**Background**

A consumer brand sells pumps and heaters to owners of private pools. It wants a corded robotic pool cleaner that scrubs and vacuums the floor, walls and waterline, made for it under contract. Owners will lift it out wet, often alone, and empty it after every run.

**Goals**

- Clean pools up to 12 m long and 2.5 m deep, at 16 m/min or more over the floor, turning on command.
- Draw at least 12 m³/h through a 180 micron filter that holds 3.5 litres of debris.
- Let the owner empty the filter on the deck, without tools.
- Let its water out unaided once lifted.
- Cost at most €170 at the factory, without supply and cable, at 12,000 a year.

**Constraints**

- Size: 540 x 510 x 330 mm at most, with anything that folds raised. Mass: 11 kg at most, dry and without cable.
- Power comes from the brand's poolside supply, 24 V DC and 200 W, over its 18 m floating cable. This is 13 mm across, with two cores of 2.5 mm² and one of 0.75 mm² for commands. It must be replaceable without opening any sealed space.
- Electrical parts are sealed to IP68 at full depth.
- A 12 mm test finger must not reach the suction pump's rotor, even with the filter out.
- Loads: 250 N when carried full of water; 250 N from a hand leaning on top; 250 N along the cable; 100 N when lifted empty by a pole hook; a 100 mm drop on to one end, taken as 900 N.
- It works in chlorinated water and dries in full sun.
- The maker is a contract manufacturer with moulding and assembly halls. It buys from suppliers of castings, sheet metal, machined parts, extrusions, wire goods, rubber, foam, textiles, circuit boards and motors.

The designer's answer:

## What the pool asks of it

Three states size the machine. Under water it must be nearly weightless, or it won't climb. At the waterline part of it comes out: if a third of a 9 kg body is in air, it loses about 27 N of lift. On the way out it hangs full of water at 250 N, nearly three times its own 88 N.

## A wet hull round one dry box

Sealing the whole hull looks simple, but the well between the rollers alone is 390 x 244 x 92 mm, or 8.8 litres. One dry box of 325 x 81 x 101 mm displaces 2.7 litres and holds all motors and electronics. The other 6 litres of air would add 6 kg of lift, and the cleaner would float. So the hull floods and only the box is tight.

The box and its cover are glass-filled PP. At 2.5 m the water presses with 0.025 MPa. A long wall, 98 mm high and 3.2 mm thick, then sees about 0.5 x 0.025 x 98² / 3.2² = 12 MPa. A 3 mm cord in a groove 2.3 mm deep is squeezed 23 %, under sixteen screws.

## Two filters, so that the pump stays central

A tray underneath would make the owner turn over a wet machine. The filters therefore lift out of the top. One basket of 3.5 litres would have to be about 92 mm deep along the travel, and would push the pump and its jet off centre. Two baskets, before and behind the motor box, hold about 2 litres each; their deep part fits between box and rollers. With rollers of 106 mm the length comes to 482 mm.

Each basket has three mesh walls, with about 0.037 m² of open panes. A rib of the lid presses 1.6 mm into a foam seal round each basket's mouth. A flap over each intake keeps dirt in when the pump stops. The lid comes off after a 58 degree turn of one knob.

## Steering through two sealed shafts

A single traction motor would save a gearmotor and a shaft seal, but it couldn't turn the machine on command. Four motors, one for each half roller, would need four sealed shafts. Two are enough: each drives the front and rear half rollers on its side, and the speed difference steers.

The drive sits 188 mm from each axle. A gear train over that distance needs a row of idlers that grind sand, so a toothed track does the work. It is TPU moulded round aramid cord. A 14-tooth pulley turns 25-tooth end wheels: 96 rpm x 14/25 = 54 rpm, or 17.9 m/min at the roller.

Each motor gives 1.5 N m, so each side pushes with 1.5 x 25/14 / 0.053 = 50.5 N, and both with 101 N before losses. Climbing with a third of the length out would need about 34 N, plus water still in the hull, scrubbing and cable drag. At the 3.6 N m peak the track pulls 162 N. Two guide wheels wrap it round six pulley teeth, and sit on notched cams that set its tension.

The pulley's outer journal runs in the side cover, next to the track's pull, so the 608 bearing and lip seal in the box carry little of it. The gearmotor hangs on rubber grommets, so its bracket doesn't fight the bearing for the shaft's position.

## Rollers that scrub and grip

Brush fins alone slip on wet tile, so each half roller carries a soft TPE brush and a PVA foam ring of the same 53 mm radius. The rollers stand 5 mm beyond rim and handle, and meet a wall first. They run in acetal bushes on 10 mm axles of 316 stainless. In the drop, 900 N acts 6.1 mm from the axle's socket: 5.5 N m, or about 60 MPa on the flatted end, where 316 yields at about 205. But brush and foam also load the inner bushes, in mid-span: each 100 N there bends the axle with up to 100 x 421 / 4 = 10.5 N m, or 107 MPa, so about 190 N would bend it for good.

## Moving water, and staying on the wall

The filters need much flow and little pressure, which suits a propeller; a centrifugal pump would need a volute and a bend to send its jet straight up. At 2,800 rpm a lead of 44 mm advances 2.05 m/s. Over the blades' ring of 3,190 mm² that is 23.6 m³/h without slip, about twice the need. At 0.05 bar, 12 m³/h is 17 W of water power, and the motor gives 0.27 N m x 293 rad/s = 79 W.

The jet also presses the cleaner on to the wall: 3.3 kg/s at 1.07 m/s is 3.6 N. Its weight in water is estimated at 6.4 N, so the jet can't hold it alone; suction under the floor adds the rest. Foam floats under the rim bring the weight down. The rear one is shorter, because the sealed handle floats too.

Through an open gap of 15 mm round the intake plate, 12 m³/h would pull with only 4 N. So a soft TPE skirt, moulded on to the plate's edge, ends 2 mm from the wall. Twelve notches of 26 x 10 mm at its front and rear let leaves in. They also leave 3,100 mm² open when the foam rings sink in and the lip touches; without them the cleaner could suck itself fast. Gap and notches together are about 5,500 mm², of which the narrowing stream fills 0.6. The water then enters at 1.0 m/s, which takes 510 Pa, a tenth of the pump's 0.05 bar. Over 0.085 m² that is 43 N, and with the lip touching at most 135 N.

## Lifted out full

The handle is a 38 mm PVC tube between two arms. Over 116 mm, 250 N bends it with 7.3 N m, or 3.7 MPa; grip and lift set its diameter, not strength. The load passes through the rim to four bosses at the tub's rear, each with a rib from well to rear wall. Four flap valves of about 1,000 mm² each open under the water's weight. A wire bail on the knob takes the pole hook, and tows the cable in use.

## Shapes for 12,000 a year

That volume pays for injection moulds. The rim, lid and side covers are ASA, which stands the sun; the tub and intake plate lie in their shade and are ABS, which costs less and helps to hold the €170. Wheels and bushes are acetal for wet running. Drives, rollers and baskets repeat after a half turn about the pump, so one mould serves both side covers, one both baskets, and one all four end wheels. The tub needs a slide on each side for its piers and posts. One pier on each side is slotted 0.8 mm each way, so that shrinkage can't stop a cover going on. Motor brackets are stamped, foam seals and filter cloth die cut.

## Cable and current

The pump takes 4.5 A and each drive 1.3 A: 7.1 A of the supply's 8.3 A. The cable loses 7.1 A x 0.29 ohm = 2 V. A bought IP68 plug meets a socket on the box, so the cable changes without opening it. A screwed clamp behind the tub's wall takes its pull, between two ribs. Inside, the drives' leads lie in loops, so that the cover can be laid aside.

## Building and opening it

The motor unit is closed and leak-tested first, then lowered into the tub and screwed from below. Tub and rollers lie in a jig while pulleys, cams, slack tracks, wheel flanges, guide wheels and covers go on from each side. The cams then tension the tracks. Cable, floats, rim, baskets and lid follow from above. A worn track comes off after the side cover, guide wheels and wheel flanges, with the box still shut.

## Check against the brief

**Met:** turning on command, by separate drives. Debris, about 4 litres behind 180 micron cloth. Emptying on the deck without tools. Size, 482 x 455 x 294 mm with the bail up. Supply, 7.1 A in steady running and limited to 7.7 A, of 8.3 A. Cable change. Test finger: the widest opening is 10 mm over the propeller and about 8 mm at its inlet.

**Met on estimate:** mass, about 9 kg, to be weighed.

**To be tested:** speed, 17.9 m/min at 24 V but only about 16.4 after the cable's loss, and down to 15.8 if the foam sinks in by 2 mm, which misses the 16 and asks for a faster gearmotor; flow of 12 m³/h; draining time; IP68 at 2.5 m; life in chlorine and sun, where chlorine can attack the acetal and pit the bail's 301 steel (if so, another plastic and hard-drawn 316 wire must replace them); the hand on the lid; the 250 N on handle and cable, where the tub is estimated at 21 MPa under the handle; the 100 N on the bail, whose wire reaches about 540 MPa; and the drop, where the plastic piers are unproven and the axle is safe only at its ends. The share of the 900 N that reaches its middle must be worked out first, and may ask for a thicker or harder axle.

**Climbing** is to be tested first. Under water the sum holds: suction and jet press with 47 N, so 6.4 N of weight asks for a friction of only 0.14. The waterline isn't met yet. The upper roller reaches it with 53 mm of the length out; at 126 mm the skirt's upper edge is out too, and the suction is lost at the latest. Just before that the cleaner must hold about 28 N, plus water still in the hull, scrubbing and cable drag. That asks for a friction above 0.6 between wet foam and tile, which isn't measured. The pump may also draw air sooner: the weep holes at the tub's front come out at 44 mm, before the roller reaches the waterline, and the cleaner could then turn back too low. These holes, and the tub's front notch and the rim's front air slot, which come out slightly sooner still, need valves that suction shuts, which aren't in the model yet. More foam helps under water, where each 0.1 litre takes off about 1 N; at the waterline the suction must give the grip. The controller turns the cleaner back when the pump's current falls although the drives leave it its 4.5 A, for then it draws air; the level is set in the same test. With skirt and control, the cleaner must climb to the waterline and scrub there. The skirt may cost flow and hold back coarse debris, and its pull loads the drives, so the 12 m³/h, the pick-up and the speed are to be tested with it fitted. So is the way over a crest in the floor, where its lip must fold by 8 mm before the tracks bear.

**Cost** isn't worked out, so the €170 stays open until parts, moulds and assembly are priced, before release. Brushed motors, shared moulds, a single dry box and drives without encoders serve it. The price of the last is that coverage of a 12 m pool rests on time, tilt and motor current, and must be proved. The 99 screws are a cost in assembly that I accept for repair.

design.py (build123d, millimetres) builds the pieces and their assembly, and ends with product, the parts list, where each made piece names the folder of its shop programs. Its other words: bodies: what moves as one, the first standing still; joins: how the copies of a body hold; joints: a tree, each at 0 in the pose drawn; stops: copies that meet at the end of a range; couples: gears, screws, belts and cables; followers: pushed along until they touch; rolls: how it runs on the floor; cables: drawn only; order: each copy with the way it comes from, and how far; show: about six seconds of the product at work; along: threaded on before the wire is fixed; limbs: a latch, tab or flap that bends as part of its piece; yearly: how many are made in a year; spec: the ratings, loads, sizes and flows of such a product; drives: what moves each axis. Part 1 of 3:

FILE: design.py
"""Corded, tracked pool cleaner: two traction drives, a propeller pump and two filter baskets under a domed lid."""
import functools
import math

from build123d import *


# ---- Shell. An outline is (half width, half length, corner radius, hollow of the sides, hollow of the ends).
WALL = 3
DRAFT = 1
SHUT_OFF = 3.5  # the lean of an opening where steel shuts on steel
CORNER_R, ROOT_R = WALL / 2, 0.8  # inside corners between walls, and at the roots of ribs and bosses
SHELL = (225, 235, 72, 11, 7)
LID = (189, 198, 50, 6.5, 12)
DOME_R, DOME_TOP = 1020, 205  # lid and rim lie on one sphere
ARCH_R, ARCH_TOP = 700, 184  # the skirt's lower edge lies on another
SHOULDER_R = 7
CHANNEL_W, CHANNEL_DEEP = 10, 9
STRIP_END, STRIP_H = -165, 1.2  # a raised strip in the channel, along the sides and the rear
LEDGE_W = 24
RIM_SCREWS = [(sx * x, sy * y) for x, y in ((45, 174), (140, 182)) for sx in (1, -1) for sy in (1, -1)]
RIM_SEAT_Z = 152
AIR_SLOT, AIR_SLOT_AT = (4.1, 1.5, 1), 13.2  # at the highest places of the channel, so far outside the lid; they vent the skirt

# ---- Lid
PANEL, PANEL_H = (88, 140), 3
WINDOW, WINDOW_FROM = (78, 133), 67.5
DIMPLE_AT, DIMPLE_ANGLE, DIMPLE_DEEP = 210, 48, 7
DIMPLE_R_ALONG, DIMPLE_R_ACROSS, DIMPLE_BLEND = 400, 21, 6
SEAT_Z, SEAT_R = 206, 62
VENT_D, VENT_R, VENT_ANGLE = 4, 54, 235  # lets the air out as it sinks
BLEED_D, BLEED_AT = 3, (-14, 62.8)  # the same over each basket; the pump draws water in here, so no dirt gets out
RIB_Z, GUSSETS = 166.4, (45, 85, 120)  # the ribs that shut the baskets

# ---- Knob, outlet and bail
KNOB_R, KNOB_BORE_R, KNOB_LOW, KNOB_TOP, KNOB_ANGLE, NECK_R = 58.5, 46, 211, 226, 7, 49.8
SCALLOPS, SCALLOP_R, SCALLOP_AT = 10, 11.5, 61.8
OUTLET_R, OUTLET_TOP, OUTLET_FLOOR, SPOKE_ANGLE = 33.5, 237, 209, -21
LOCK_Z, LOCK_R, LOCK_TURN = 202, 57, 58  # bayonet flange under the lid
TAB_Z, TAB_R, TAB_ANGLE, HOOK_T = 187, 52, 28, 4
DETENT, DETENT_AT, DETENT_NOSE = (52.5, 54.3, -4, 4), -19.6, 0.8  # two spring fingers behind the locked tabs
GUARD_Z, GUARD_RINGS, GUARD_GAP = 203, (17, 27), 10
BAIL_WIRE, BAIL_R, BAIL_BEND, BAIL_LEG, BAIL_Z, BAIL_LEAN = 3, 67, 4.5, 12.4, 220.5, 11
BAIL_HEAD, BAIL_SLOT = (5.4, 1.5), 2.7

# ---- Handle
HANDLE_Y, HANDLE_Z, HANDLE_D, HEAD_R = 214, 233, 38, 22  # the fingers have 30 between tube and rim
ARM_X, ARM_Y, ARM_Z, ARM_THROAT = (58, 85), (193, 223), 173, 197
ARM_SCREWS = (200, 216.5)

# ---- Rollers. Stations are distances from the middle plane.
AXLE_Y, ROLLER_R = 188, 53  # the rollers stand 5 beyond rim and handle, and so meet a wall first
AXLE_Z = ROLLER_R
AXLE_D, AXLE_END, AXLE_FLAT = 10, 217, 6.5
SEGMENTS, SEGMENT_W, SEGMENT_PITCH, FINS, MAT_R = 4, 28, 31, 16, 38.5
BRUSH_GRIP, RING_BORE = 0.8, 68  # brush and ring are stretched 2 % and 7 % over the tube
RING_X = (125, 174)
TUBE_X, TUBE_R = (1.5, 196.5), 34.8
SPLINES, SPLINE_W, BEAD = 4, 3, (0.7, 2)  # ribs under brush and ring, and the bead that keeps the brush on
BRUSH_RIB, RING_RIB = (1.2, 30), (3, 0)  # height and flank angle
DRUM_X, DRUM_R, FLANGE_X, FLANGE_R = 177, 39.5, 197, 41.5
KEYS, KEY_FROM, FLOOD_R = 6, 184, 26
LUGS, LUG_X, LUG_T = [60 + 120 * k for k in range(3)], 207, 2  # where the outer flange is screwed on
BUSH_D, BUSH_L, BUSH_LIP, HUB_END = 14, 9, 1.2, 209  # the outer bush lies under the track

# ---- Tracks and their drive
TRACK_X, TRACK_PITCH, BAND, TOOTH_H, RIB_H = (200, 213), 10, 2.4, 2.5, 1.8
CORD_W, CORD_T = 11, 0.6  # 16 turns of aramid cord on the pitch line
WHEEL_TEETH, PULLEY_TEETH = 25, 14
DRIVE_Z, GUIDE_Y, GUIDE_Z, GUIDE_R = 60, 43.5, 50, 15.5  # the guides wrap the track round 6 of the pulley's teeth
WHEEL_GRIP, SIDE_PLAY = 0.15, 0.3  # how far the wheels press into the track, and its play at each flange
CAM_D, CAM_THROW, CAM_ANGLE, CAM_NECK = 17.6, 1.5, -30, 13.6  # the two guides' cams take up or give 4.5 of track
CAM_X, CAM_R, CAM_NOTCHES = (197.3, 199.3, 215.2, 222.5), 12.5, 24  # where flange, barrel and neck begin and end
POST_D, POST_END = 10, 216
PIERS, PIER_D, PIER_END = [(s * 99, 35) for s in (1, -1)], 22.5, 214.5  # they take the covers' spigots, and with them the axles' load
SPIGOT_D, SPIGOT_X = 17, 207
PIER_SLOT = 0.8  # one pier of each side places the cover; the other, and its screw's hole, are slotted by this each way
JOURNAL_D, JOURNAL_X = 19, (203, 216.5)  # the pulley's outer end runs in the cover
SKID_Y, SKID_Z = 106, (17.3, 19.8)  # the track's lower run bears on it over a crest
COVER_ROWS = [(199, 35, 109), (209, 34, 104), (217, 32, 96), (221, 27, 85), (223, 18, 73)]  # station, end radius, crown height
COVER_ROOM = [(198, 32.2, 106.2), (208, 31.2, 101.3), (215.2, 29.5, 93.8), (218.7, 24.8, 83.5), (220.2, 17, 72)]
COVER_RIM_X, EAVE_Y = 216.5, 110

# ---- Chassis
TUB_OUT, TRAY_Z, TRAY_CHAMFER = 22, 110, 12
WELL, FLOOR_Z, GATE_PAD = (195, 122, 14), 18, 9  # the pad under the floor centres the intake plate
GATE_POCKET = 0.8  # over the pad, for the stub of the motor box's sprue
PLATE, PLATE_SCREWS = (188, 116, 14), [(0, 51), (0, -51), (174, 92), (-174, 92), (174, -92), (-174, -92)]
OPENING, OPENING_Y = (150, 26, 8), 86
INTAKE_AT, INTAKE = (50, 90), (76, 14, 5)
SKIRT, SKIRT_END, SKIRT_FOOT = (-1.2, -3.4, -6), 2, 2  # outside and inside of its lip and inside of its foot, from the plate's edge; the lip's height over the floor; the foot's thickness
SKIRT_NOTCH, SKIRT_NOTCHES, SKIRT_PITCH = (26, 10), 6, 56  # at each end
DRAINS, DRAIN_R, WEEPS = [(x, OPENING_Y) for x in (-58, -115)], 20.5, [(s * 120, -197) for s in (1, -1)]
TIE, TIE_TOP, TIE_GAP = (1.1, 50, 0.6), 137, 1  # ribs across the rear tray, through the bosses under the handle, and their gap to the basket
TIE_GUSSET, TIE_GUSSET_TOP = (32, 4), 147  # how far their gussets reach from a boss's axis, on the tray and at the top
REAR_BOSSES = [(x, y) for x, y in RIM_SCREWS if y > 0]

# ---- Cable
CABLE_D, CABLE_Z, SLEEVE_END, SLEEVE_D = 13, 141, 229, 17
SLEEVE_WALL = (200.5, 203.7)  # where the sleeve passes the tub's wall
CLAMP, CLAMP_X, CLAMP_SCREW, CLAMP_SEAT, CLAMP_BOSS = (10, 19, 4), 190.4, 14.2, 4.5, 12.5
STAY, STAY_AT, STAY_Z, STAY_SLOPE = (13, 2, 1.9), (192, 20.6), (156, 179), 40  # a rib of the tub on each side of the clamp, with a sloping top
CATCH, CATCH_Z, CATCH_DEEP, CATCH_LEAN = (6, 0.8, 0.6), 181, 8, 10  # two ribs of the rim that hold the tub's wall behind the stays

# ---- Motor unit
BOX, BOX_Z, BOX_TOP, BOX_WALL = (162.5, 40.5, 12), 21, 122, 3.2
BOX_FLANGE, BOX_FLANGE_T, GASKET, GASKET_CORD = (177, 55, 16), 4.4, (165.2, 43.2, 14.7), 3
BOX_SCREWS = [(x, s * 50.5) for x in (-140, -84, -28, 28, 84, 140) for s in (1, -1)] + [(sx * 172.5, sy * 28) for sx in (1, -1) for sy in (1, -1)]
BOX_FEET = [(sx * 70, sy * 28) for sx in (1, -1) for sy in (1, -1)]
LID_T = 3.5
SHAFT_D, FLAT_DEEP, SHAFT_THREAD, PILOT_D, SHOULDER_D = 8, 1, 6.5, 25, 18
BEARING_D, BEARING_W, SEAL_D, SEAL_AT, SEAT_L = 22, 7, 24, 8, 16  # 608 bearing and 8 x 24 x 7 lip seal in one stepped seat
SEAT_BORED, SEAT_STOCK = 21.94, 0.6  # both steps are cored under size, then bored
DRIVE_FACE, DRIVE_SEAT, DRIVE_HUB, DRIVE_PIN, DRIVE_END = 153.5, 163.5, 180.3, 183, 192
HUB_D, HUB_FLOOR, PIN_D, PIN_L = 20, 2.7, 3, 16
GEARHEAD_D, GEARMOTOR_D, GEARMOTOR_L, GEARMOTOR_PCD = 42, 45, 110, 35
BRACKET_T, BRACKET_W, BRACKET_L, BRACKET_Z, BRACKET_TOP, BRACKET_BEND = 2, 70, 26, 36, 86, 2
BRACKET_SCREW = (138, 28)
GROMMET_D, GROMMET_HOLE, GROMMET_LIP, EYELET_D, EYELET_L, EYELET_T = 11, 8, 2.5, 5, 6.9, 0.6
GROMMET_Z = BRACKET_Z - GROMMET_LIP
PUMP_FACE, PUMP_D, PUMP_L, PUMP_PCD, PUMP_FLAT, PUMP_END = 119, 63, 92, 40, 158, 172
PUMP_SCREWS = [(x, s * 16) for x in (40, -40, -88) for s in (1, -1)]
SINK_X, SINK_W, SINK_CORNER, SINK_T, COUNTERSINK = (-100, 47), 68, 6, BOX_TOP - PUMP_FACE, 9.2
DUCT_Z, DUCT_SCREWS = 152, [(sx * 34, sy * 34) for sx in (1, -1) for sy in (1, -1)]
BLADES, BLADE_ANGLE, BLADE_LEAD, BLADE_T, BLADE_Z, PROPELLER_R = 3, 90, 44, 2.2, 160, 32.7
CAGE_R, CAGE_BARS = 38.7, 24
HOOD_X, HOOD, HOOD_TOP = 84, (24, 27, 5), 162
INLET_X, INLET_GAP = 115, 1.6  # where the cable's socket sits; the gap takes a washer of 2, squeezed 20 %
INLET_SCREWS, INLET_FLANGE, INLET_BACK, INLET_PLUG = [(s * 16.5, 0) for s in (1, -1)], 3, 19, 54
BOARD, BOARD_X, BOARD_Z, BOARD_T, BOARD_CORNER = (100, 62), 102, 112, 1.6, 2
BOARD_HOLES = [(sx * 45.5, sy * 26.5) for sx in (1, -1) for sy in (1, -1)]
SACHET, SACHET_AT = (22, 16, 3), (-105, 0)
PIN_PITCH = 3.96  # JST VH
SOCKETS = {"supply": (28, 18, 0), "pump": (-41, 0, 90), "left": (-24, 24, 0), "right": (-24, -24, 0)}  # on the board: x, y, angle
POLES = {"supply": 3, "pump": 4, "left": 2, "right": 2}  # the pump takes the outer two of four, which no other plug can bridge

# ---- Filter baskets
BASKET_X, BASKET_WALL = 140, 2
BASKET_Y = (62.5, 114.5, 148)  # inner wall, lower and upper outer wall
BASKET_FLOOR, BASKET_SHELF, BASKET_SLOPE, BASKET_TOP = 30, 116, 20, 171
TROUGH_W, TROUGH_Z, FOAM_T, STIFFENER_Y = 5, 162, 6, 72.5  # the lid's rib squeezes the foam by 1.6
MESH_WALLS = [(BASKET_Y[0], -1, 97, 114), (BASKET_Y[1], 1, 74, 68), (BASKET_Y[2], 1, 144, 20)]  # wall, the way it faces, middle and height of its panes
PANES, PANE_PITCH, PANE_W = 9, 28, 21
MESH_W, MESH_T = 258, 0.5
CHIMNEY_TOP, FLAP_T, FLAP_PLUGS = 62, 1.5, (-60, 0, 60)
FLOAT, REAR_FLOAT, FLOAT_Y = (165, 18, 10), (94, 18, 10), 172

PILOT_42, CLEAR_42, WELL_42 = 3.6, 4.6, 9.6  # for 4.2 tapping screws
PILOT_35, CLEAR_35 = 2.8, 4.2  # for 3.5 tapping screws
PILOT_29, CLEAR_29 = 2.5, 3.3  # for 2.9 tapping screws
LOW = (Align.CENTER, Align.CENTER, Align.MIN)
SUB, CUT = Mode.SUBTRACT, Mode.INTERSECT


def tan(degrees):
    return math.tan(math.radians(degrees))


def polar(r, degrees):
    return r * math.cos(math.radians(degrees)), r * math.sin(math.radians(degrees))


# ---- Sketches and features that several pieces share
def cushion(outline, out=0.0):
    """A square with round corners and hollow sides, grown by out."""
    hx, hy, r, side, end = outline
    corner = Vector(hx - r, hy - r)
    reach_x, reach_y = ((span**2 + sag**2) / (2 * sag) - r for span, sag in ((corner.Y, side), (corner.X, end)))
    to_side = (Vector(hx - side + reach_x, 0) - corner).normalized()
    to_end = (Vector(0, hy - end + reach_y) - corner).normalized()
    quarter = [corner + way * (r + out) for way in (to_side, Vector(1, 1).normalized(), to_end)]
    a, b, c = ([(sx * p.X, sy * p.Y) for sx, sy in ((1, 1), (-1, 1), (-1, -1), (1, -1))] for p in quarter)
    with BuildSketch(mode=Mode.PRIVATE) as sketch:
        with BuildLine():
            for k in range(4):
                ThreePointArc(a[k], b[k], c[k])
            ThreePointArc(c[0], (0, hy - end + out), c[1])
            ThreePointArc(a[1], (-hx + side - out, 0), a[2])
            ThreePointArc(c[2], (0, -hy + end - out), c[3])
            ThreePointArc(a[3], (hx - side + out, 0), a[0])
        make_face()
    return sketch.face()


def oblong(size, out=0.0):
    """A rectangle (half width, half length, corner radius), grown by out."""
    with BuildSketch(mode=Mode.PRIVATE) as sketch:
        RectangleRounded(2 * (size[0] + out), 2 * (size[1] + out), max(size[2] + out, 0.6))
    return sketch.face()


def oval(size, out=0.0):
    with BuildSketch(mode=Mode.PRIVATE) as sketch:
        Ellipse(size[0] + out, size[1] + out)
    return sketch.face()


def sector(size, out=0.0):
    """Part of a ring (inner radius, outer radius, from angle, to angle), grown by out."""
    r0, r1, a0, a1 = size[0] - out, size[1] + out, *size[2:]
    ends = [(a0 - math.degrees(math.asin(out / r)), (a0 + a1) / 2, a1 + math.degrees(math.asin(out / r))) for r in (r0, r1)]
    with BuildSketch(mode=Mode.PRIVATE) as sketch:
        with BuildLine():
            inner = ThreePointArc(*(polar(r0, a) for a in ends[0]))
            outer = ThreePointArc(*(polar(r1, a) for a in ends[1]))
            Line(inner @ 0, outer @ 0)
            Line(inner @ 1, outer @ 1)
        make_face()
    return sketch.face()


def disc(d, out=0.0):
    with BuildSketch(mode=Mode.PRIVATE) as sketch:
        Circle(d / 2 + out)
    return sketch.face()


def slotted(d, out=0.0):
    """A circle that is drawn out along x by the piers' slot, grown by out."""
    with BuildSketch(mode=Mode.PRIVATE) as sketch:
        SlotCenterToCenter(2 * PIER_SLOT, d + 2 * out)
    return sketch.face()


def drafted(shape, size, z0, z1, out=0.0, draft=DRAFT, at=(0, 0), plane=Plane.XY):
    """A prism of that outline at z0, which narrows toward z1 by the draft (widens, if that is negative)."""
    base = shape(size, out)
    if base.edges().filter_by(GeomType.ELLIPSE):
        prism = Solid.make_loft([Pos(0, 0, z0) * base.outer_wire(), Pos(0, 0, z1) * shape(size, out - abs(z1 - z0) * tan(draft)).outer_wire()], ruled=True)
    else:
        prism = Solid.extrude(Pos(0, 0, z0) * base, (0, 0, z1 - z0))
        if draft:
            sides = [f for f in prism.faces() if abs(f.normal_at().Z) < 0.5]
            prism = prism.draft(sides, Plane((0, 0, z0), z_dir=(0, 0, z1 - z0)), draft)
    return Location(plane) * Pos(*at) * prism


def peg(d, z0, z1, draft=DRAFT, mode=Mode.ADD):
    """A boss or a cored hole at each current location: d across at z0, narrowing toward z1."""
    with Locations(Location((0, 0, z0), (0 if z1 > z0 else 180, 0, 0))):
        if draft:
            Cone(d / 2, d / 2 - abs(z1 - z0) * tan(draft), abs(z1 - z0), align=LOW, mode=mode)
        else:
            Cylinder(d / 2, abs(z1 - z0), align=LOW, mode=mode)


def pilot(z0, z1):
    """A cored hole for a 4.2 tapping screw at each current location."""
    peg(PILOT_42, z0, z1, 0.55, SUB)


def inside_corners(shape, sense=1):
    """The edges where two faces of a moulding meet in a notch; with sense -1, the edges of a core that leave one."""
    normals = {}
    for face in shape.faces():
        for edge in face.edges():
            normals.setdefault(edge, []).append(face.normal_at(edge @ 0.5))
    return ShapeList(edge for edge, pair in normals.items() if sense * pair[0].cross(pair[-1]).dot(edge % 0.5) < -0.5)


def at_level(edges, z):
    return edges.filter_by(Plane.XY).filter_by_position(Axis.Z, z - 0.01, z + 0.01)


def section(points):
    """Half a section (radius, height), to revolve about z."""
    return Face(Wire.make_polygon([(r, 0, z) for r, z in points]))


def dome(up=0.0, r=DOME_R, top=DOME_TOP):
    """The ball whose cap is the top of the shell, grown by up."""
    return Location((0, 0, top - r), (0, 90, 0)) * Solid.make_sphere(r + up)


def cap_edges(part):
    """The edges round the highest face."""
    return max(part.faces(), key=lambda f: f.center(CenterOf.MASS).Z).outer_wire().edges()


def domed(outline, out, up, edge_r, z0=105):
    """A block of that outline with the dome as its top, and that edge rounded."""
    with BuildPart(mode=Mode.PRIVATE) as part:
        add(drafted(cushion, outline, z0, 215, out + (160 - z0) * tan(DRAFT)))
        add(dome(up), mode=CUT)
        fillet(cap_edges(part), edge_r)
    return part.solid()


# ---- Bumper rim
def channel(grow):
    """The hollow that the lid lies in."""
    with BuildPart(mode=Mode.PRIVATE) as part:
        add(drafted(cushion, LID, 150, 215, CHANNEL_W + grow - 3, draft=-10))
        add(dome(-CHANNEL_DEEP - grow), mode=SUB)
        fillet(min(part.faces(), key=lambda f: f.center(CenterOf.MASS).Z).edges(), 3 + grow)
    return part.solid()


ARM_FOOT = ((ARM_X[1] - ARM_X[0]) / 2, (ARM_Y[1] - ARM_Y[0]) / 2, 1)
ARM_AT = [(s * sum(ARM_X) / 2, sum(ARM_Y) / 2) for s in (1, -1)]
POCKET, POCKET_AT = (ARM_FOOT[0], ARM_FOOT[1] + 2.5, 1), [(x, y - 2.5) for x, y in ARM_AT]
ARM_BOLTS = [(x, y) for x, _ in ARM_AT for y in ARM_SCREWS]


def channel_edges(part):
    """Where the channel opens in the domed top."""
    band = max((f for f in part.faces().filter_by(GeomType.SPHERE) if f.inner_wires()), key=lambda f: f.area)
    return band.inner_wires()[0].edges()


def rim_room():
    with BuildPart(mode=Mode.PRIVATE) as part:
        add(domed(SHELL, -WALL, -WALL, SHOULDER_R - WALL, z0=100))
        add(channel(WALL), mode=SUB)
        fillet(channel_edges(part), CORNER_R)
    return part.solid()


def air_slots():
    """They open the hollow under the rim to the channel, in the middle of each side."""
    hx, hy, _, side, end = LID
    slot = [Rot(0, 0, angle) * drafted(oblong, AIR_SLOT, 183, 165, draft=-SHUT_OFF, at=(reach + AIR_SLOT_AT, 0)) for angle, reach in zip(range(0, 360, 90), 2 * (hx - side, hy - end))]
    return [each & dome(-WALL - 0.4) for each in slot]


def catches():
    """They reach down outside the tub's wall on both sides of the cable, and lean away from it as a lead-in."""
    rib = drafted(oblong, CATCH, -CATCH_DEEP, CATCH_DEEP, draft=-0.55, at=(CATCH[0], 0))
    return [Location((LID[0] - LID[3] + TUB_OUT, s * STAY_AT[1], CATCH_Z), (0, -CATCH_LEAN, 0)) * rib for s in (1, -1)]


def make_bumper_rim():
    with BuildPart() as part:
        add(domed(SHELL, 0, 0, SHOULDER_R))
        strip = (dome(STRIP_H - CHANNEL_DEEP) & Solid.make_box(500, 500, 80, Plane((-250, STRIP_END, 140)))) - drafted(cushion, LID, 140, 220, 1.5, draft=0)
        add(channel(0) - strip, mode=SUB)
        fillet(inside_corners(part), ROOT_R)
        fillet(channel_edges(part), 4)
        add(rim_room().cut(*catches()), mode=SUB)
        add(dome(0, ARCH_R, ARCH_TOP), mode=SUB)
        # the opening over the baskets, and the wells of the screws into the tub
        add(drafted(cushion, LID, 150, 215, -LEDGE_W - 1, draft=-2), mode=SUB)
        add([Solid.make_cone(7, 8, 40, Plane((x, y, RIM_SEAT_Z))) & dome(-CHANNEL_DEEP - 1) for x, y in RIM_SCREWS])
        fillet(inside_corners(part).filter_by(lambda edge: any(math.dist(at, tuple(edge @ 0.5)[:2]) < 9 for at in RIM_SCREWS)), ROOT_R)
        with Locations(*RIM_SCREWS):
            peg(WELL_42 - 0.6, RIM_SEAT_Z + WALL, 195, -1.4, SUB)
            peg(CLEAR_42, RIM_SEAT_Z, RIM_SEAT_Z + WALL, 0, SUB)
        # pockets for the handle's arms
        pad = (drafted(oblong, POCKET, ARM_Z - 3.5, 190, 2.6, draft=-1.5, at=POCKET_AT[0]) - channel(1)) & dome(-1.5)
        add([pad, pad.mirror(Plane.YZ)])
        add([drafted(oblong, POCKET, ARM_Z, 195, 0.4, draft=-1.5, at=at) for at in POCKET_AT], mode=SUB)
        fillet(at_level(inside_corners(part), ARM_Z), 0.4)
        with Locations(*ARM_BOLTS):
            peg(CLEAR_42, ARM_Z - 5, ARM_Z + 1, 0, SUB)
        add(air_slots(), mode=SUB)
        # a tongue that shuts the tub's notch over the cable's sleeve
        add(drafted(oblong, (0.7, SLEEVE_D / 2 - 0.3, 0.6), CABLE_Z + SLEEVE_D / 2 - 0.3, 190, draft=-0.55, at=(sum(SLEEVE_WALL) / 2, 0)) & dome(-1.5))
    return part.part


# ---- Lid and windows
def dimples(grow):
    """Four barrels that dent the dome along its diagonals."""
    lean = math.degrees(math.asin(DIMPLE_AT / DOME_R))
    out = []
    for angle in (DIMPLE_ANGLE, 180 - DIMPLE_ANGLE, 180 + DIMPLE_ANGLE, -DIMPLE_ANGLE):
        ring = Rot(90, 0, 0) * Rot(0, 0, -100) * Solid.make_torus(DIMPLE_R_ALONG - DIMPLE_R_ACROSS, DIMPLE_R_ACROSS + grow, major_angle=20)
        out.append(Pos(0, 0, DOME_TOP - DOME_R) * Rot(0, 0, angle) * Rot(0, lean, 0) * Pos(0, 0, DOME_R - DIMPLE_DEEP + DIMPLE_R_ALONG) * ring)
    return out


def pane(size, out=0.0):
    """The rear window's outline."""
    with BuildSketch(mode=Mode.PRIVATE) as sketch:
        Ellipse(size[0] + out, size[1] + out, rotation=180)
        split(bisect_by=Plane.XZ.offset(out - WINDOW_FROM), keep=Keep.BOTTOM)
    return sketch.face()


def basket_outline(side=BASKET_Y[2]):
    """Size and middle of the rear basket's mouth, out to that side."""
    return (BASKET_X, (side - BASKET_Y[0]) / 2, 7), (0, (side + BASKET_Y[0]) / 2)


def dimple_edges(part):
    return [edge for face in part.faces().filter_by(GeomType.TORUS) for edge in face.edges()]


def lid_room():
    with BuildPart(mode=Mode.PRIVATE) as part:
        add(domed(LID, -WALL, -WALL, WALL, z0=100))
        add(dimples(WALL), mode=SUB)
        fillet(dimple_edges(part), 2.5)
        add(drafted(oval, PANEL, 180, 215, -1.5, draft=8) & dome(0))
    return part.solid()


def make_lid():
    room = lid_room()
    with BuildPart() as part:
        add((drafted(cushion, SHELL, 105, 215) & dome()).cut(*dimples(0)))
        fillet(dimple_edges(part), DIMPLE_BLEND)
        add(drafted(cushion, LID, 140, 215, 20 * tan(DRAFT)), mode=CUT)
        fillet([edge for face in part.faces().filter_by(GeomType.CONE) for edge in face.edges() if edge.bounding_box().min.Z > 150], 4)
        panel = drafted(oval, PANEL, 185, 215, 2, draft=8) & dome(PANEL_H)
        add(panel.fillet(2, cap_edges(panel)))
        add(room, mode=SUB)
        add(dome(-CHANNEL_DEEP), mode=SUB)
        # the knob's flat seat and its collar
        revolve(section([(0, LOCK_Z + 0.4), (KNOB_BORE_R + 5.2, LOCK_Z + 0.4), (KNOB_BORE_R + 5.2, SEAT_Z - WALL), (SEAT_R + 3, SEAT_Z - WALL), (SEAT_R + 3, SEAT_Z - 1), (0, SEAT_Z)]), Axis.Z)
        peg(2 * SEAT_R + 10, SEAT_Z, 212, 0, SUB)
        peg(2 * KNOB_BORE_R + 4.8, LOCK_Z, SEAT_Z + 1, -DRAFT, SUB)
        with Locations(polar(VENT_R, VENT_ANGLE)):
            peg(VENT_D, LOCK_Z + 0.6, SEAT_Z + 1, 0, SUB)
        size, at = basket_outline()
        under = room.fuse(dome(0.5 - CHANNEL_DEEP) & Solid.make_box(320, 320, 50, Plane((-160, -160, 160))))
        for turn in (Rot(0, 0, 0), Rot(0, 0, 180)):
            add(turn * drafted(pane, WINDOW, 195, 212, draft=-1), mode=SUB)
            # an unbroken rib presses into each basket's seal and holds its rim against the suction
            rib = drafted(oblong, size, RIB_Z, 210, TROUGH_W / 2 + 0.7, draft=-0.6, at=at) - drafted(oblong, size, RIB_Z - 1, 211, TROUGH_W / 2 - 0.7, draft=0.6, at=at)
            gussets = [drafted(oblong, (0.7, 5, 0.6), BASKET_TOP + 1.5, 210, draft=-0.6, at=(s * x, BASKET_Y[0] - TROUGH_W / 2 - 5)) for x in GUSSETS for s in (1, -1)]
            add(turn * rib.fuse(*gussets) & under)
            with Locations(turn * Pos(*BLEED_AT)):
                peg(BLEED_D, LOCK_Z, SEAT_Z + 1, 0, SUB)
    return part.part


def make_window():
    with BuildPart() as part:
        add((drafted(pane, WINDOW, 190, 212, -0.2) & dome(PANEL_H - 0.2)) - dome(-1))
        add((drafted(pane, WINDOW, 190, 212, 3, draft=0) & dome(0)) - dome(-2))  # welding flange
        add(drafted(pane, WINDOW, 189, 212, -2.5) & dome(0.5), mode=SUB)
    return part.part


# ---- Knob, outlet grille and bail, in the knob's own frame: the bail's pivots lie along x
def scalloped(r, out=0.0):
    with BuildSketch(mode=Mode.PRIVATE) as sketch:
        Circle(r + out)
        with PolarLocations(SCALLOP_AT, SCALLOPS, 180 / SCALLOPS):
            Circle(SCALLOP_R - out, mode=SUB)
        fillet(sketch.vertices().filter_by(lambda v: abs(v.Y) > 1 and math.hypot(v.X, v.Y) > r + out - 0.01), max(2 + out, 0.8))
    return sketch.face()


def bail_slots():
    # The bail snaps up through these into its holes
    return [drafted(oblong, (3, BAIL_SLOT / 2, 0.6), BAIL_Z, KNOB_LOW - 1, draft=-SHUT_OFF, at=(s * (KNOB_R - 1), 0)) for s in (1, -1)]


def make_knob(drilled=True):
    with BuildPart() as part:
        add(drafted(scalloped, KNOB_R, KNOB_LOW, KNOB_TOP, draft=0.8))
        fillet(part.faces().sort_by(Axis.Z)[-1].edges(), 1.2)
        peg(2 * NECK_R, KNOB_LOW, SEAT_Z)
        peg(2 * KNOB_BORE_R + 4, SEAT_Z, LOCK_Z)  # sleeve through the lid
        peg(2 * KNOB_BORE_R - 0.4, LOCK_Z, KNOB_TOP, -0.6, SUB)
        peg(2 * KNOB_BORE_R + 0.6, LOCK_Z, LOCK_Z + 0.6, 45, SUB)
        lobe = drafted(scalloped, KNOB_R, KNOB_LOW, KNOB_TOP - 2.5, -2.2, 0.8) & drafted(sector, (NECK_R + 0.2, KNOB_R, -8, 8), KNOB_LOW, KNOB_TOP, draft=0.6)
        with PolarLocations(0, SCALLOPS):  # the lobes are cored from below
            add(lobe, mode=SUB)
        add(bail_slots(), mode=SUB)
        if drilled:
            for side in (1, -1):
                with Locations(Location((0, 0, BAIL_Z), (0, side * 90, 0))):
                    peg(BAIL_WIRE + 0.3, KNOB_R - 6, KNOB_R + 1, 0, SUB)
    return part.part


HOOK_ANGLES = [90 * k - KNOB_ANGLE for k in range(4)]
HOOK = (KNOB_BORE_R + 1.3, TAB_R + 0.8, 1 - TAB_ANGLE / 2, TAB_ANGLE / 2 - 0.25)  # the room in a hook, at its foot


def flange_window(size, z0):
    """The room of a blade that reaches down through the flange. Its back forms the piece; its inner face and its ends shut on the core."""
    r0, r1, a0, a1 = size
    return drafted(sector, (r0, r1 + WALL, a0, a1), z0, LOCK_Z, draft=-SHUT_OFF) & drafted(disc, 2 * r1, z0, LOCK_Z, draft=-0.6)


def hook_pockets():
    """What the bayonet's tabs turn into, over a ramp that squeezes the seal; the mould forms it through a window in the flange."""
    pocket = flange_window(HOOK, TAB_Z - HOOK_T)
    shelf = Face(Wire.make_polygon([(0, y, TAB_Z + z) for y, z in ((-16, -HOOK_T), (-16, -3.2), (-1.5, 0), (16, 0), (16, -HOOK_T))]))
    return [Rot(0, 0, a) * (pocket - Solid.extrude(shelf, (LOCK_R, 0, 0))) for a in HOOK_ANGLES]


DETENT_ANGLES = [angle + DETENT_AT for angle in HOOK_ANGLES[::2]]


def detent_windows():
    """The mould reaches the noses of the detent through these."""
    return [Rot(0, 0, a) * flange_window((TAB_R - DETENT_NOSE - 0.4, DETENT[0] + 0.1, -1.4, 3.4), TAB_Z + WALL + 0.5) for a in DETENT_ANGLES]


def make_outlet_grille():
    inner, top = KNOB_BORE_R - 2.8, OUTLET_FLOOR + 2.5
    with BuildPart() as part:
        revolve(section([(OUTLET_R - 0.3, OUTLET_FLOOR), (OUTLET_R + 0.1, OUTLET_TOP), (OUTLET_R + 3.3, OUTLET_TOP), (OUTLET_R + 3.7, OUTLET_TOP - 0.5), (OUTLET_R + 4, top), (KNOB_BORE_R - 0.6, top),
                         (KNOB_BORE_R - 0.4, LOCK_Z), (LOCK_R, LOCK_Z), (LOCK_R, LOCK_Z - 2.5), (inner, LOCK_Z - 2.5), (inner - 0.2, OUTLET_FLOOR)]), Axis.Z)
        fillet(inside_corners(part).filter_by_position(Axis.Z, OUTLET_FLOOR - 1, top + 1), CORNER_R)
        fillet(inside_corners(part), 0.5)  # under the knob's sleeve
        for k in range(2):
            add(Rot(0, 0, SPOKE_ANGLE - KNOB_ANGLE + 90 * k) * drafted(oblong, (OUTLET_R + 1.8, 1.3, 0.8), OUTLET_FLOOR, OUTLET_TOP - 0.3, draft=0.6))
        peg(23, OUTLET_FLOOR, OUTLET_TOP, 0.6)
        peg(17.4, OUTLET_FLOOR, OUTLET_TOP, -0.6, SUB)
        fillet(inside_corners(part).filter_by_position(Axis.Z, OUTLET_FLOOR + 5, OUTLET_TOP - 5), ROOT_R)  # at both ends of the spokes
        # bayonet hooks, whose open ends lean with the blades that form them
        hook = drafted(sector, (HOOK[0], LOCK_R - 0.9, -TAB_ANGLE, TAB_ANGLE / 2 + 3.9), LOCK_Z - 2.5, TAB_Z - HOOK_T, draft=0.6)
        hook &= drafted(sector, (KNOB_BORE_R, LOCK_R, HOOK[2], TAB_ANGLE), TAB_Z - HOOK_T, LOCK_Z, draft=-SHUT_OFF)
        add([Rot(0, 0, a) * hook for a in HOOK_ANGLES])
        add(hook_pockets(), mode=SUB)
        # two fingers ride over the tabs and click in behind them, with about 2 N m
        tip, root, foot = TAB_R - DETENT_NOSE, DETENT[0] + 0.3, TAB_Z - 0.5
        nose = Solid.extrude(Face(Wire.make_polygon([(x, y + 1.4, foot) for x, y in ((root, -2.2), (root, 2.2), (tip, 0.3), (tip, -0.3))])), (0, 0, WALL + 1))
        finger = drafted(sector, DETENT, foot, LOCK_Z - 2.5, draft=-0.6).fuse(nose)
        add([Rot(0, 0, a) * finger for a in DETENT_ANGLES])
        add(detent_windows(), mode=SUB)
    return part.part


def make_bail():
    """Its headed ends are caught inside two lobes of the knob, and its spring rubs them on the wall there, enough to stay up; the cable's pull swings it."""
    with BuildPart() as part:
        with BuildLine(Plane.XZ) as path:
            for s in (1, -1):
                leg = Line((s * (BAIL_R - BAIL_BEND - BAIL_LEG), 0), (s * (BAIL_R - BAIL_BEND), 0))
                TangentArc(leg @ 1, (s * BAIL_R, BAIL_BEND), tangent=(s, 0))
            ThreePointArc((BAIL_R, BAIL_BEND), (0, BAIL_BEND + BAIL_R), (-BAIL_R, BAIL_BEND))
        with BuildSketch(Plane.YZ.offset(BAIL_R - BAIL_BEND - BAIL_LEG)):
            Circle(BAIL_WIRE / 2)
        sweep(path=path.wire())
        with Locations(*[Location((0, 0, 0), (0, s * 90, 0)) for s in (1, -1)]):
            peg(BAIL_HEAD[0], BAIL_R - BAIL_BEND - BAIL_LEG, BAIL_R - BAIL_BEND - BAIL_LEG + BAIL_HEAD[1], 0)
    return part.part


# ---- Handle
def arm_outline(size, out=0.0):
    """The arm from the side: a leaning post under a round head."""
    r = size + out
    throat, nape = ((y, HANDLE_Z - math.sqrt(r * r - (y - HANDLE_Y) ** 2)) for y in (ARM_THROAT - out, ARM_Y[1] + out))
    with BuildSketch(mode=Mode.PRIVATE) as sketch:
        with BuildLine():
            Polyline(nape, (ARM_Y[1] + out, ARM_Z - 1), (ARM_Y[0] - out, ARM_Z - 1), throat)
            ThreePointArc(throat, (HANDLE_Y, HANDLE_Z + r), nape)
        make_face()
        fillet(sketch.vertices().sort_by(Axis.Y)[-2:], CORNER_R)
    return sketch.face()


def arm_core():
    # The arm is cored from below, round two screw bosses
    x, y = ARM_AT[0]
    with BuildPart(mode=Mode.PRIVATE) as core:
        add(drafted(oblong, (ARM_FOOT[0] - 2.8, ARM_FOOT[1], CORNER_R), ARM_Z, HANDLE_Z - 10, draft=0.7, at=(x, y - 2.8)))
        add(drafted(oblong, (ARM_FOOT[0], 5, 0.6), ARM_Z, HANDLE_Z, draft=-5, at=(x, ARM_Y[0] - 2.3)), mode=SUB)
        add([drafted(oblong, (3.7, 7, 3.6), ARM_Z, HANDLE_Z - 9, draft=-0.6, at=(x, hole + math.copysign(3.3, hole - y))) for hole in ARM_SCREWS], mode=SUB)
        fillet(inside_corners(core, sense=-1).filter_by(lambda edge: edge.length > 2 * HEAD_R), CORNER_R)
        add(Solid.make_cylinder(HEAD_R, 40, Plane.YZ.offset(ARM_X[0] - 5)).moved(Pos(0, HANDLE_Y, HANDLE_Z)), mode=SUB)
        fillet(cap_edges(core), ROOT_R)
    return core.solid()


def make_right_arm():
    with BuildPart() as part:
        add(drafted(arm_outline, HEAD_R, *ARM_X, plane=Plane.YZ))
        split(bisect_by=Plane.XY.offset(ARM_Z))
        fillet(part.faces().sort_by(Axis.X)[-1].edges().filter_by(lambda e: e.center().Z > ARM_Z + 1), 1.5)
        with Locations(Plane.YZ * Pos(HANDLE_Y, HANDLE_Z)):
            peg(HANDLE_D + 0.7, ARM_X[0], ARM_X[1] - WALL, 0.6, SUB)
        fillet(inside_corners(part).filter_by(GeomType.CIRCLE), CORNER_R)
        add(arm_core(), mode=SUB)
        for hole, deep in zip(ARM_SCREWS, (41, 37.5)):
            with Locations((ARM_AT[0][0], hole)):
                pilot(ARM_Z, ARM_Z + deep)
    return part.part


def make_left_arm():
    with BuildPart() as part:
        add(mirror(make_right_arm(), Plane.YZ, mode=Mode.PRIVATE))
    return part.part


HANDLE_L = 2 * (ARM_X[1] - WALL - CORNER_R)


def make_handle_tube():
    """Cemented into the arms, it is a float as well."""
    with BuildPart() as part:
        with BuildSketch():
            Circle(HANDLE_D / 2)
            Circle(HANDLE_D / 2 - 2, mode=SUB)
        extrude(amount=HANDLE_L / 2, both=True)
    return part.part


# ---- Side cover
CAM_SHIFT = polar(CAM_THROW, CAM_ANGLE)
GUIDE_POSTS = [(s * (GUIDE_Y - CAM_SHIFT[0]), GUIDE_Z - CAM_SHIFT[1]) for s in (1, -1)]


def cover_outline(x, r, crown):
    """Two round ends about the axles, a straight sill and an arched top."""
    rise = crown - AXLE_Z - r
    arch = (AXLE_Y**2 + rise**2) / (2 * rise)
    touch = Vector(AXLE_Y, AXLE_Z) + Vector(AXLE_Y, arch - rise).normalized() * r
    with BuildSketch(Plane.YZ.offset(x), mode=Mode.PRIVATE) as sketch:
        with BuildLine():
            Line((-AXLE_Y, AXLE_Z - r), (AXLE_Y, AXLE_Z - r))
            ThreePointArc((AXLE_Y, AXLE_Z - r), (AXLE_Y + r, AXLE_Z), touch)
            ThreePointArc(touch, (0, crown), (-touch.X, touch.Y))
            ThreePointArc((-touch.X, touch.Y), (-AXLE_Y - r, AXLE_Z), (-AXLE_Y, AXLE_Z - r))
        make_face()
    return sketch.sketch.face()


def eave(out=0.0):
    """Seen from above: all that lies outboard of the track, and the eave that reaches in over its drive."""
    edge, tip = COVER_RIM_X + out, COVER_ROWS[0][0] + 0.5 + out
    points = [(edge, -260), (260, -260), (260, 260), (edge, 260), (edge, EAVE_Y), (tip, EAVE_Y - 14), (tip, 14 - EAVE_Y), (edge, -EAVE_Y)]
    top = Solid.extrude(Face(Wire.make_polygon([(x, y, AXLE_Z) for x, y in points])), (0, 0, 100))
    return top.fuse(Solid.make_box(260 - edge, 520, 100, Plane((edge, -260, AXLE_Z - 100))))


def make_side_cover():
    face, inside = COVER_ROWS[-1][0], COVER_ROOM[-1][0]
    with BuildPart(mode=Mode.PRIVATE) as room:
        loft([cover_outline(*row) for row in COVER_ROOM])
        fillet(room.faces().sort_by(Axis.X)[-1].edges(), 5)
        with Locations(*[Plane.YZ * Pos(*at) for at in PIERS]):
            peg(SPIGOT_D + 2, COVER_RIM_X - 1, face, -0.6, SUB)
        fillet(inside_corners(room, sense=-1).filter_by_position(Axis.X, COVER_RIM_X, face), ROOT_R)
    with BuildPart() as part:
        loft([cover_outline(*row) for row in COVER_ROWS])
        add(room.part, mode=SUB)
        add(eave(), mode=CUT)
        # spigots that go into the tub's piers, with the wells of their screws
        with Locations(*[Plane.YZ * Pos(*at) for at in PIERS]):
            peg(SPIGOT_D, SPIGOT_X + 0.8, COVER_RIM_X, -0.6)
            peg(SPIGOT_D, SPIGOT_X + 0.8, SPIGOT_X, 35)
            peg(SPIGOT_D - 5.2, face, SPIGOT_X + 2.5, mode=SUB)
            peg(CLEAR_42, SPIGOT_X, face, 0, SUB)
        add(drafted(slotted, CLEAR_42, SPIGOT_X, SPIGOT_X + WALL, draft=0, at=PIERS[1], plane=Plane.YZ), mode=SUB)
        # sockets for the axles, whose flats stop them turning
        with Locations(*[Location(Plane.YZ) * Location((s * AXLE_Y, AXLE_Z), 90 - 90 * s) for s in (1, -1)]):
            mouth = HUB_END + BUSH_LIP + 0.4
            peg(17, face - 1, mouth)
            add(drafted(flatted, AXLE_D, AXLE_END, mouth, 0.1, -0.6), mode=SUB)
            peg(AXLE_D + 1.6, mouth, mouth + 0.6, 45, SUB)
            peg(11.4, face, AXLE_END + WALL, mode=SUB)
            peg(5.5, AXLE_END, face, 0, SUB)
        # bearings for the cams' necks, which also keep the guide wheels on, and for the pulley
        with Locations(*[Plane.YZ * Pos(*at) for at in GUIDE_POSTS]):
            peg(CAM_D + 2 * CAM_THROW + 1.6, face - 1, COVER_RIM_X)
            peg(CAM_NECK + 0.3, COVER_RIM_X, face, 0.6, SUB)
            peg(CAM_NECK + 1.4, COVER_RIM_X, COVER_RIM_X + 0.6, 45, SUB)
        with Locations(Plane.YZ * Pos(0, DRIVE_Z)):
            peg(JOURNAL_D + 5, face - 1, JOURNAL_X[0])
            peg(JOURNAL_D + 0.25, JOURNAL_X[0], inside, 0.6, SUB)
            peg(JOURNAL_D + 1.6, JOURNAL_X[0], JOURNAL_X[0] + 0.8, 45, SUB)
        roots = inside_corners(part).filter_by(lambda edge: edge.length > 3 * SPIGOT_D or abs(edge.center().Y) < JOURNAL_D)
        fillet(roots, ROOT_R)  # round the bosses, the spigots and the journal
    return part.part


# ---- Track. Its pitch line runs round the end wheels, under the guide wheels and over the pulley.
WHEEL_R, PULLEY_R = (teeth * TRACK_PITCH / math.tau for teeth in (WHEEL_TEETH, PULLEY_TEETH))


@functools.cache
def track_path():
    """Lines and arcs of the pitch line in (y, z), from the middle of the lower run."""
    guide = -(GUIDE_R + RIB_H + BAND / 2)
    wheels = [(Vector(y, z), r) for y, z, r in ((AXLE_Y, AXLE_Z, WHEEL_R), (GUIDE_Y, GUIDE_Z, guide), (0, DRIVE_Z, PULLEY_R), (-GUIDE_Y, GUIDE_Z, guide), (-AXLE_Y, AXLE_Z, WHEEL_R))]
    spans = []
    for (a, ra), (b, rb) in zip([wheels[-1], *wheels], wheels):
        out = (b - a).normalized().rotate(Axis.Z, -math.degrees(math.acos((ra - rb) / (b - a).length)))
        spans.append((a + out * ra, b + out * rb))
    middle = Vector(0, AXLE_Z - WHEEL_R)
    edges = [Edge.make_line(middle, spans[0][1])]
    for (start, end), following in zip(spans, [*spans[1:], (spans[0][0], middle)]):
        edges += [Edge.make_tangent_arc(end, end - start, following[0]), Edge.make_line(*following)]
    return edges


def track_place(share):
    """A place on the pitch line: x along it, y to the inside."""
    run = share * sum(edge.length for edge in track_path())
    for edge in track_path():
        if run <= edge.length:
            way = edge % (run / edge.length)
            return Location(edge @ (run / edge.length), (0, 0, math.degrees(math.atan2(way.Y, way.X))))
        run -= edge.length


TRACK_TEETH = round(sum(edge.length for edge in track_path()) / TRACK_PITCH)


def track_side(inward):
    """The face inside a line that runs beside the pitch line."""
    edges = []
    for edge in track_path():
        points = [edge @ t + (edge % t).rotate(Axis.Z, 90) * inward for t in (0, 0.5, 1)]
        edges.append(Edge.make_line(points[0], points[2]) if edge.geom_type == GeomType.LINE else Edge.make_three_point_arc(*points))
    return Face(Wire(edges))


def make_track_cord():
    # The turns of cord, drawn as one band
    with BuildPart() as part:
        with BuildSketch(Plane.XY.offset((TRACK_X[1] - TRACK_X[0] - CORD_W) / 2)):
            add(track_side(-CORD_T / 2))
            add(track_side(CORD_T / 2), mode=SUB)
        extrude(amount=CORD_W)
    return part.part


def make_track():
    """TPU of 95 Shore A, moulded round its cord, which stretches 0.1 % at the drive's peak."""
    with BuildPart() as part:
        with BuildSketch():
            add(track_side(-BAND / 2))
            add(track_side(BAND / 2), mode=SUB)
            with Locations(*[track_place(k / TRACK_TEETH) for k in range(TRACK_TEETH)]):  # teeth
                Polygon((-2.4, 0.6), (2.4, 0.6), (1.4, BAND / 2 + TOOTH_H), (-1.4, BAND / 2 + TOOTH_H), align=None)
            with Locations(*[track_place(k / TRACK_TEETH / 2) for k in range(2 * TRACK_TEETH)]):
                Polygon((-1.6, -0.6), (-1.1, -BAND / 2 - RIB_H), (1.1, -BAND / 2 - RIB_H), (1.6, -0.6), align=None)
            with Locations(*[track_place((k + 0.5) / TRACK_TEETH) for k in range(TRACK_TEETH)]):  # left by the noses that the cord is wound on
                Polygon((-0.5, CORD_T / 2 - 0.1), (0.5, CORD_T / 2 - 0.1), (0.9, BAND), (-0.9, BAND), align=None, mode=SUB)
        extrude(amount=TRACK_X[1] - TRACK_X[0])
        add(make_track_cord(), mode=SUB)
    return part.part


def toothed(teeth, out=0.0):
    """A wheel with pockets for the track's teeth; one lies on +x."""
    r, deep = teeth * TRACK_PITCH / math.tau - BAND / 2 + WHEEL_GRIP + out, TOOTH_H + WHEEL_GRIP + 0.3
    with BuildSketch(mode=Mode.PRIVATE) as sketch:
        Circle(r)
        with PolarLocations(r, teeth):
            Polygon((1, 3.1 - out), (-deep, 1.6 - out), (-deep, out - 1.6), (1, out - 3.1), align=None, mode=SUB)
    return sketch.face()


def flatted(size, out=0.0):
    """The bore for a shaft with a flat."""
    with BuildSketch(mode=Mode.PRIVATE) as sketch:
        Circle(size / 2 + out)
        split(bisect_by=Plane.YZ.offset(size / 2 - FLAT_DEEP + out), keep=Keep.BOTTOM)
    return sketch.face()


# ---- Wheels and rollers: their z is the distance from the robot's middle plane
def tube_r(x):
    return TUBE_R + (x - TUBE_X[0]) * tan(0.6)


def spigot_r(x):
    """The tube's outer end is a taper, which seats in the end wheel without play."""
    return tube_r(DRUM_X) - (x - DRUM_X) * tan(0.6)


WEB_X, WHEEL_END = TRACK_X[0] - SIDE_PLAY, TRACK_X[1] + SIDE_PLAY
WHEEL_BORE = WHEEL_R - BAND / 2 - TOOTH_H - 2.2

def toothed_rim(teeth, bore):
    """From the inner flange to the end of a wheel: the toothed ring, with a lead-in for the track."""
    r = teeth * TRACK_PITCH / math.tau - BAND / 2
    add(drafted(toothed, teeth, WEB_X, WHEEL_END, draft=0.6))
    revolve(section([(r + 1, WHEEL_END), (r - 1, WHEEL_END), (r + 1, WHEEL_END - 2)]), Axis.Z, mode=SUB)
    peg(2 * bore, WHEEL_END, WEB_X, mode=SUB)


def make_end_wheel():
    mouth, seat = (spigot_r(x) - 0.04 for x in (DRUM_X + 0.8, FLANGE_X))
    with BuildPart() as part:
        revolve(section([(0, FLANGE_X), (seat, FLANGE_X), (mouth, DRUM_X + 0.8), (mouth + 0.7, DRUM_X), (DRUM_R - 0.2, DRUM_X), (DRUM_R + 0.1, FLANGE_X), (FLANGE_R, FLANGE_X), (FLANGE_R, WEB_X), (0, WEB_X)]), Axis.Z)
        toothed_rim(WHEEL_TEETH, WHEEL_BORE)
        # hub, ribs that key into the tube, and bosses on spokes for the outer flange
        peg(BUSH_D + 6, WEB_X, HUB_END)
        for k in range(KEYS):
            add(Rot(0, 0, 360 / KEYS * k) * drafted(oblong, (seat / 2 - 4.4, 1.3, 0.8), FLANGE_X, KEY_FROM, draft=0.7, at=(seat / 2 + 5.6, 0)))
        for angle in LUGS:
            add(Rot(0, 0, angle) * drafted(oblong, (WHEEL_BORE / 2 - 4, 0.9, 0.6), WEB_X, LUG_X - 0.5, at=(WHEEL_BORE / 2 + 4.8, 0)))
        with Locations(*[polar(FLOOD_R, angle) for angle in LUGS]):
            peg(6.8, WEB_X, LUG_X)
            peg(PILOT_29, LUG_X, WEB_X - 1, 0.55, SUB)
        peg(BUSH_D + 0.1, HUB_END, HUB_END - BUSH_L, 0.55, SUB)
        peg(BUSH_D + 1.6, FLANGE_X, HUB_END - BUSH_L, mode=SUB)
        with PolarLocations(FLOOD_R, KEYS, 180 / KEYS):  # the roller floods and drains here, right out to its wall
            peg(13, FLANGE_X, WEB_X, 0, SUB)
        for face, reach in ((FLANGE_X, DRUM_R - 1), (WEB_X, WHEEL_BORE + 0.1)):  # all that stands on the web, inside the drum and the toothed ring
            fillet(at_level(inside_corners(part), face).filter_by(lambda edge: math.hypot(*tuple(edge @ 0.5)[:2]) < reach), 1)
        peg(2 * WHEEL_BORE + 1.2, WHEEL_END, WHEEL_END - 0.7, 45, SUB)  # room for the flange's root
    return part.part


def make_wheel_flange():
    # It is screwed on after the track, and keeps that on the wheel
    r, top = WHEEL_BORE - 0.15, WHEEL_END + 1.6
    with BuildPart() as part:
        revolve(section([(r - 2, LUG_X), (r - 0.6, LUG_X), (r - 0.2, LUG_X + 0.6), (r, WHEEL_END), (FLANGE_R - 2.5, WHEEL_END), (FLANGE_R - 0.3, WHEEL_END + 0.4), (FLANGE_R - 0.3, top), (r - 1.8, top)]), Axis.Z)
        fillet(inside_corners(part), ROOT_R)
        for angle in LUGS:
            with BuildSketch(Plane.XY.offset(LUG_X).rotated((0, 0, angle))):
                with Locations((FLOOD_R + 1.2, 0)):
                    RectangleRounded(10.4, 8, 2)
                with Locations((FLOOD_R, 0)):
                    Circle(CLEAR_29 / 2, mode=SUB)
            extrude(amount=LUG_T)
    return part.part


def splines(start, end, high, flank, out=0.0):
    """Ribs along the tube between two stations, grown by out."""
    top, root, crest = tube_r(start) + high + out, tube_r(start) - 1.5, SPLINE_W / 2 + out
    foot = crest + (top - root) * tan(flank)
    profile = Face(Wire.make_polygon([(root, -foot, start), (top, -crest, start), (top, crest, start), (root, foot, start)]))
    rib = Solid.extrude(profile, (tube_r(end) - tube_r(start), 0, end - start))
    return [Rot(0, 0, 360 / SPLINES * k) * rib for k in range(SPLINES)]


def make_roller_tube():
    # Half a roller, closed at its inner end round a bush
    start, end = TUBE_X
    bead = [(TUBE_R - 0.3, start), (TUBE_R + BEAD[0], start + 1), (TUBE_R + BEAD[0], start + BEAD[1]), (tube_r(start + BEAD[1]), start + BEAD[1])]
    with BuildPart() as part:
        revolve(section([(BUSH_D / 2, start), *bead, (tube_r(DRUM_X), DRUM_X), (spigot_r(end - 0.6), end - 0.6), (spigot_r(end) - 0.5, end), (tube_r(end) - 2.4, end),
                         (TUBE_R - 2.4, start + 2.5), (BUSH_D / 2 + 2.8, start + 2.5), (BUSH_D / 2 + 2.6, start + BUSH_L), (BUSH_D / 2, start + BUSH_L)]), Axis.Z)
        add(splines(start + BEAD[1], RING_X[0], *BRUSH_RIB))
        add(splines(RING_X[0], RING_X[1] - 1, *RING_RIB))
        for k in range(KEYS):
            add(Rot(0, 0, 360 / KEYS * k) * drafted(oblong, (6, 1.25, 0.6), KEY_FROM - 0.5, end + 1, draft=-1.2, at=(TUBE_R, 0)), mode=SUB)
        with PolarLocations(FLOOD_R, KEYS, 180 / KEYS):
            peg(12, start, start + 2.5, 0, SUB)
    return part.part


def make_bush():
    # A slit clip bearing, with z = 0 under its lip
    with BuildPart() as part:
        r, bore, barb = BUSH_D / 2 - 0.05, AXLE_D / 2 + 0.15, -BUSH_L - 0.2
        revolve(section([(bore + 0.5, BUSH_LIP), (r + 2, BUSH_LIP), (r + 2, 0), (r, 0), (r, barb), (r + 0.45, barb), (r + 0.45, barb - 0.3), (r - 0.4, barb - 1.8), (bore, barb - 1.8), (bore, BUSH_LIP - 0.5)]), Axis.Z)
        with Locations((r, 0, 0)):
            Box(r, 3, 3 * BUSH_L, mode=SUB)
    return part.part


def make_brush():
    """Four segments of fins, with rows of studs between them, on a sleeve that is stretched over the tube and keyed to its ribs."""
    start = TUBE_X[0]
    end = start + (SEGMENTS - 1) * SEGMENT_PITCH + SEGMENT_W
    with BuildPart() as part:
        step, bead = start + BEAD[1], TUBE_R + BEAD[0] - BRUSH_GRIP
        revolve(section([(tube_r(step) - BRUSH_GRIP, step), (bead, step), (bead + 0.1, start), (MAT_R - 1, start), (MAT_R + 0.2, end), (tube_r(end) - BRUSH_GRIP, end)]), Axis.Z)
        add(splines(start - 1, end + 1, *BRUSH_RIB, -0.1), mode=SUB)
        with BuildSketch(Plane.XZ) as blade:
            Rectangle(ROLLER_R - MAT_R + 1.8, SEGMENT_W, align=(Align.MAX, Align.MIN))
            fillet(blade.vertices().group_by(Axis.X)[-1], 2)
        fin = extrude(amount=0.8, both=True, mode=Mode.PRIVATE)
        stud = Solid.make_cone(1.4, 0.9, ROLLER_R - MAT_R - 0.5, Plane.YZ)
        with Locations(*[(0, 0, start + k * SEGMENT_PITCH) for k in range(SEGMENTS)]):
            with PolarLocations(ROLLER_R, FINS):
                add(fin)
        with Locations(*[(0, 0, start + k * SEGMENT_PITCH + SEGMENT_W / 2 + j * SEGMENT_PITCH / 3) for k in range(SEGMENTS) for j in (-1, 0, 1)]):
            with PolarLocations(MAT_R - 1.8, FINS, 180 / FINS):
                add(stud)
    return part.part


def make_climbing_ring():
    """PVA foam, stretched on wet; its grooves take the tube's ribs."""
    with BuildPart() as part:
        with BuildSketch(Plane.XY.offset(RING_X[0])):
            Circle(ROLLER_R)
            Circle(RING_BORE / 2, mode=SUB)
        extrude(amount=RING_X[1] - RING_X[0])
        add(splines(RING_X[0] - 1, RING_X[1] + 1, *RING_RIB, -0.2), mode=SUB)
    return part.part


AXLE_THREAD, AXLE_DRILL, AXLE_CHAMFER = 12, 16, 0.8


def make_axle():
    # Both ends are tapped M5, and have a flat
    with BuildPart() as part:
        Cylinder(AXLE_D / 2, 2 * AXLE_END)
        chamfer(part.edges().filter_by(GeomType.CIRCLE), AXLE_CHAMFER)
        for s in (1, -1):
            peg(5, s * AXLE_END, s * (AXLE_END - AXLE_THREAD), 0, SUB)
            peg(4.2, s * AXLE_END, s * (AXLE_END - AXLE_DRILL), 0, SUB)
            with Locations((AXLE_D / 2, 0, s * AXLE_END)):
                Box(2 * FLAT_DEEP, AXLE_D, 2 * AXLE_FLAT, mode=SUB)
    return part.part


def make_drive_pulley():
    # Its hub reaches through the tub's wall and shuts the shaft's cross pin in one of two slots; its journal takes the track's pull into the cover
    with BuildPart() as part:
        revolve(section([(0, DRIVE_HUB), (HUB_D / 2 - 0.7, DRIVE_HUB), (HUB_D / 2 - 0.2, DRIVE_HUB + 0.5), (HUB_D / 2, FLANGE_X), (PULLEY_R + 2.5, FLANGE_X), (PULLEY_R + 2.5, WEB_X - 0.5), (PULLEY_R - 1, WEB_X), (0, WEB_X)]), Axis.Z)
        toothed_rim(PULLEY_TEETH, PULLEY_R - BAND / 2 - TOOTH_H - 2.2)
        peg(JOURNAL_D, WEB_X, JOURNAL_X[1] - 0.6, 0.6)
        peg(JOURNAL_D - 0.4, JOURNAL_X[1] - 0.6, JOURNAL_X[1], 40)
        peg(JOURNAL_D - 4.6, JOURNAL_X[1], DRIVE_END + HUB_FLOOR, 0.6, SUB)
        peg(4.4, DRIVE_END, WEB_X, 0, SUB)
        peg(SHAFT_D + 0.35, DRIVE_HUB, DRIVE_END, 0.55, SUB)
        for angle in (0, 90):
            add(Rot(0, 0, angle) * drafted(oblong, (PIN_L / 2 + 0.25, PIN_D / 2 + 0.15, 0.6), DRIVE_HUB, DRIVE_END - 0.5, draft=0.6), mode=SUB)
        with PolarLocations(HUB_D / 2 + 1, 4, 45):  # flutes keep the hub's wall even
            peg(8, DRIVE_HUB, DRIVE_END + 0.5, mode=SUB)
    return part.part


def make_guide_wheel():
    # Its flange keeps the track on
    start, web, end, bore, r = CAM_X[1] + 0.3, WHEEL_END, CAM_X[2] - 0.1, CAM_D / 2 + 0.15, GUIDE_R + WHEEL_GRIP
    with BuildPart() as part:
        revolve(section([(bore + 0.5, start), (bore + 2, start), (bore + 2.15, web), (r - 2.3, web), (r - 2.15, start), (r - 1.2, start), (r - 0.15, start + 2), (r, web),
                         (r + 3.5, web + 0.3), (r + 3.5, end), (bore - 0.16, end), (bore, start + 0.5)]), Axis.Z)
    return part.part


def make_tension_cam():
    # The guide wheel's eccentric pin. With its screw slackened it is turned by its slot, and then a notch goes over a rib of the tub
    back, start, end, top = CAM_X
    with BuildPart() as part:
        with BuildSketch(Plane.XY.offset(back)):
            Circle(CAM_R)
            with PolarLocations(CAM_R, CAM_NOTCHES):
                Rectangle(3, 1.5, mode=SUB)
        extrude(amount=start - back)
        with Locations((CAM_THROW, 0)):
            peg(CAM_D, start, end, 0.6)
        peg(CAM_NECK, end, top, 0.6)
        peg(POST_D + 0.25, back, POST_END, 0.6, SUB)
        peg(POST_D + 1.4, back, back + 0.6, 45, SUB)
        peg(8.8, top, POST_END + 2.5, mode=SUB)
        peg(CLEAR_42, POST_END, top, 0, SUB)
        add(drafted(oblong, (CAM_R, 1, 0.6), top, top - 2.5), mode=SUB)
    return part.part
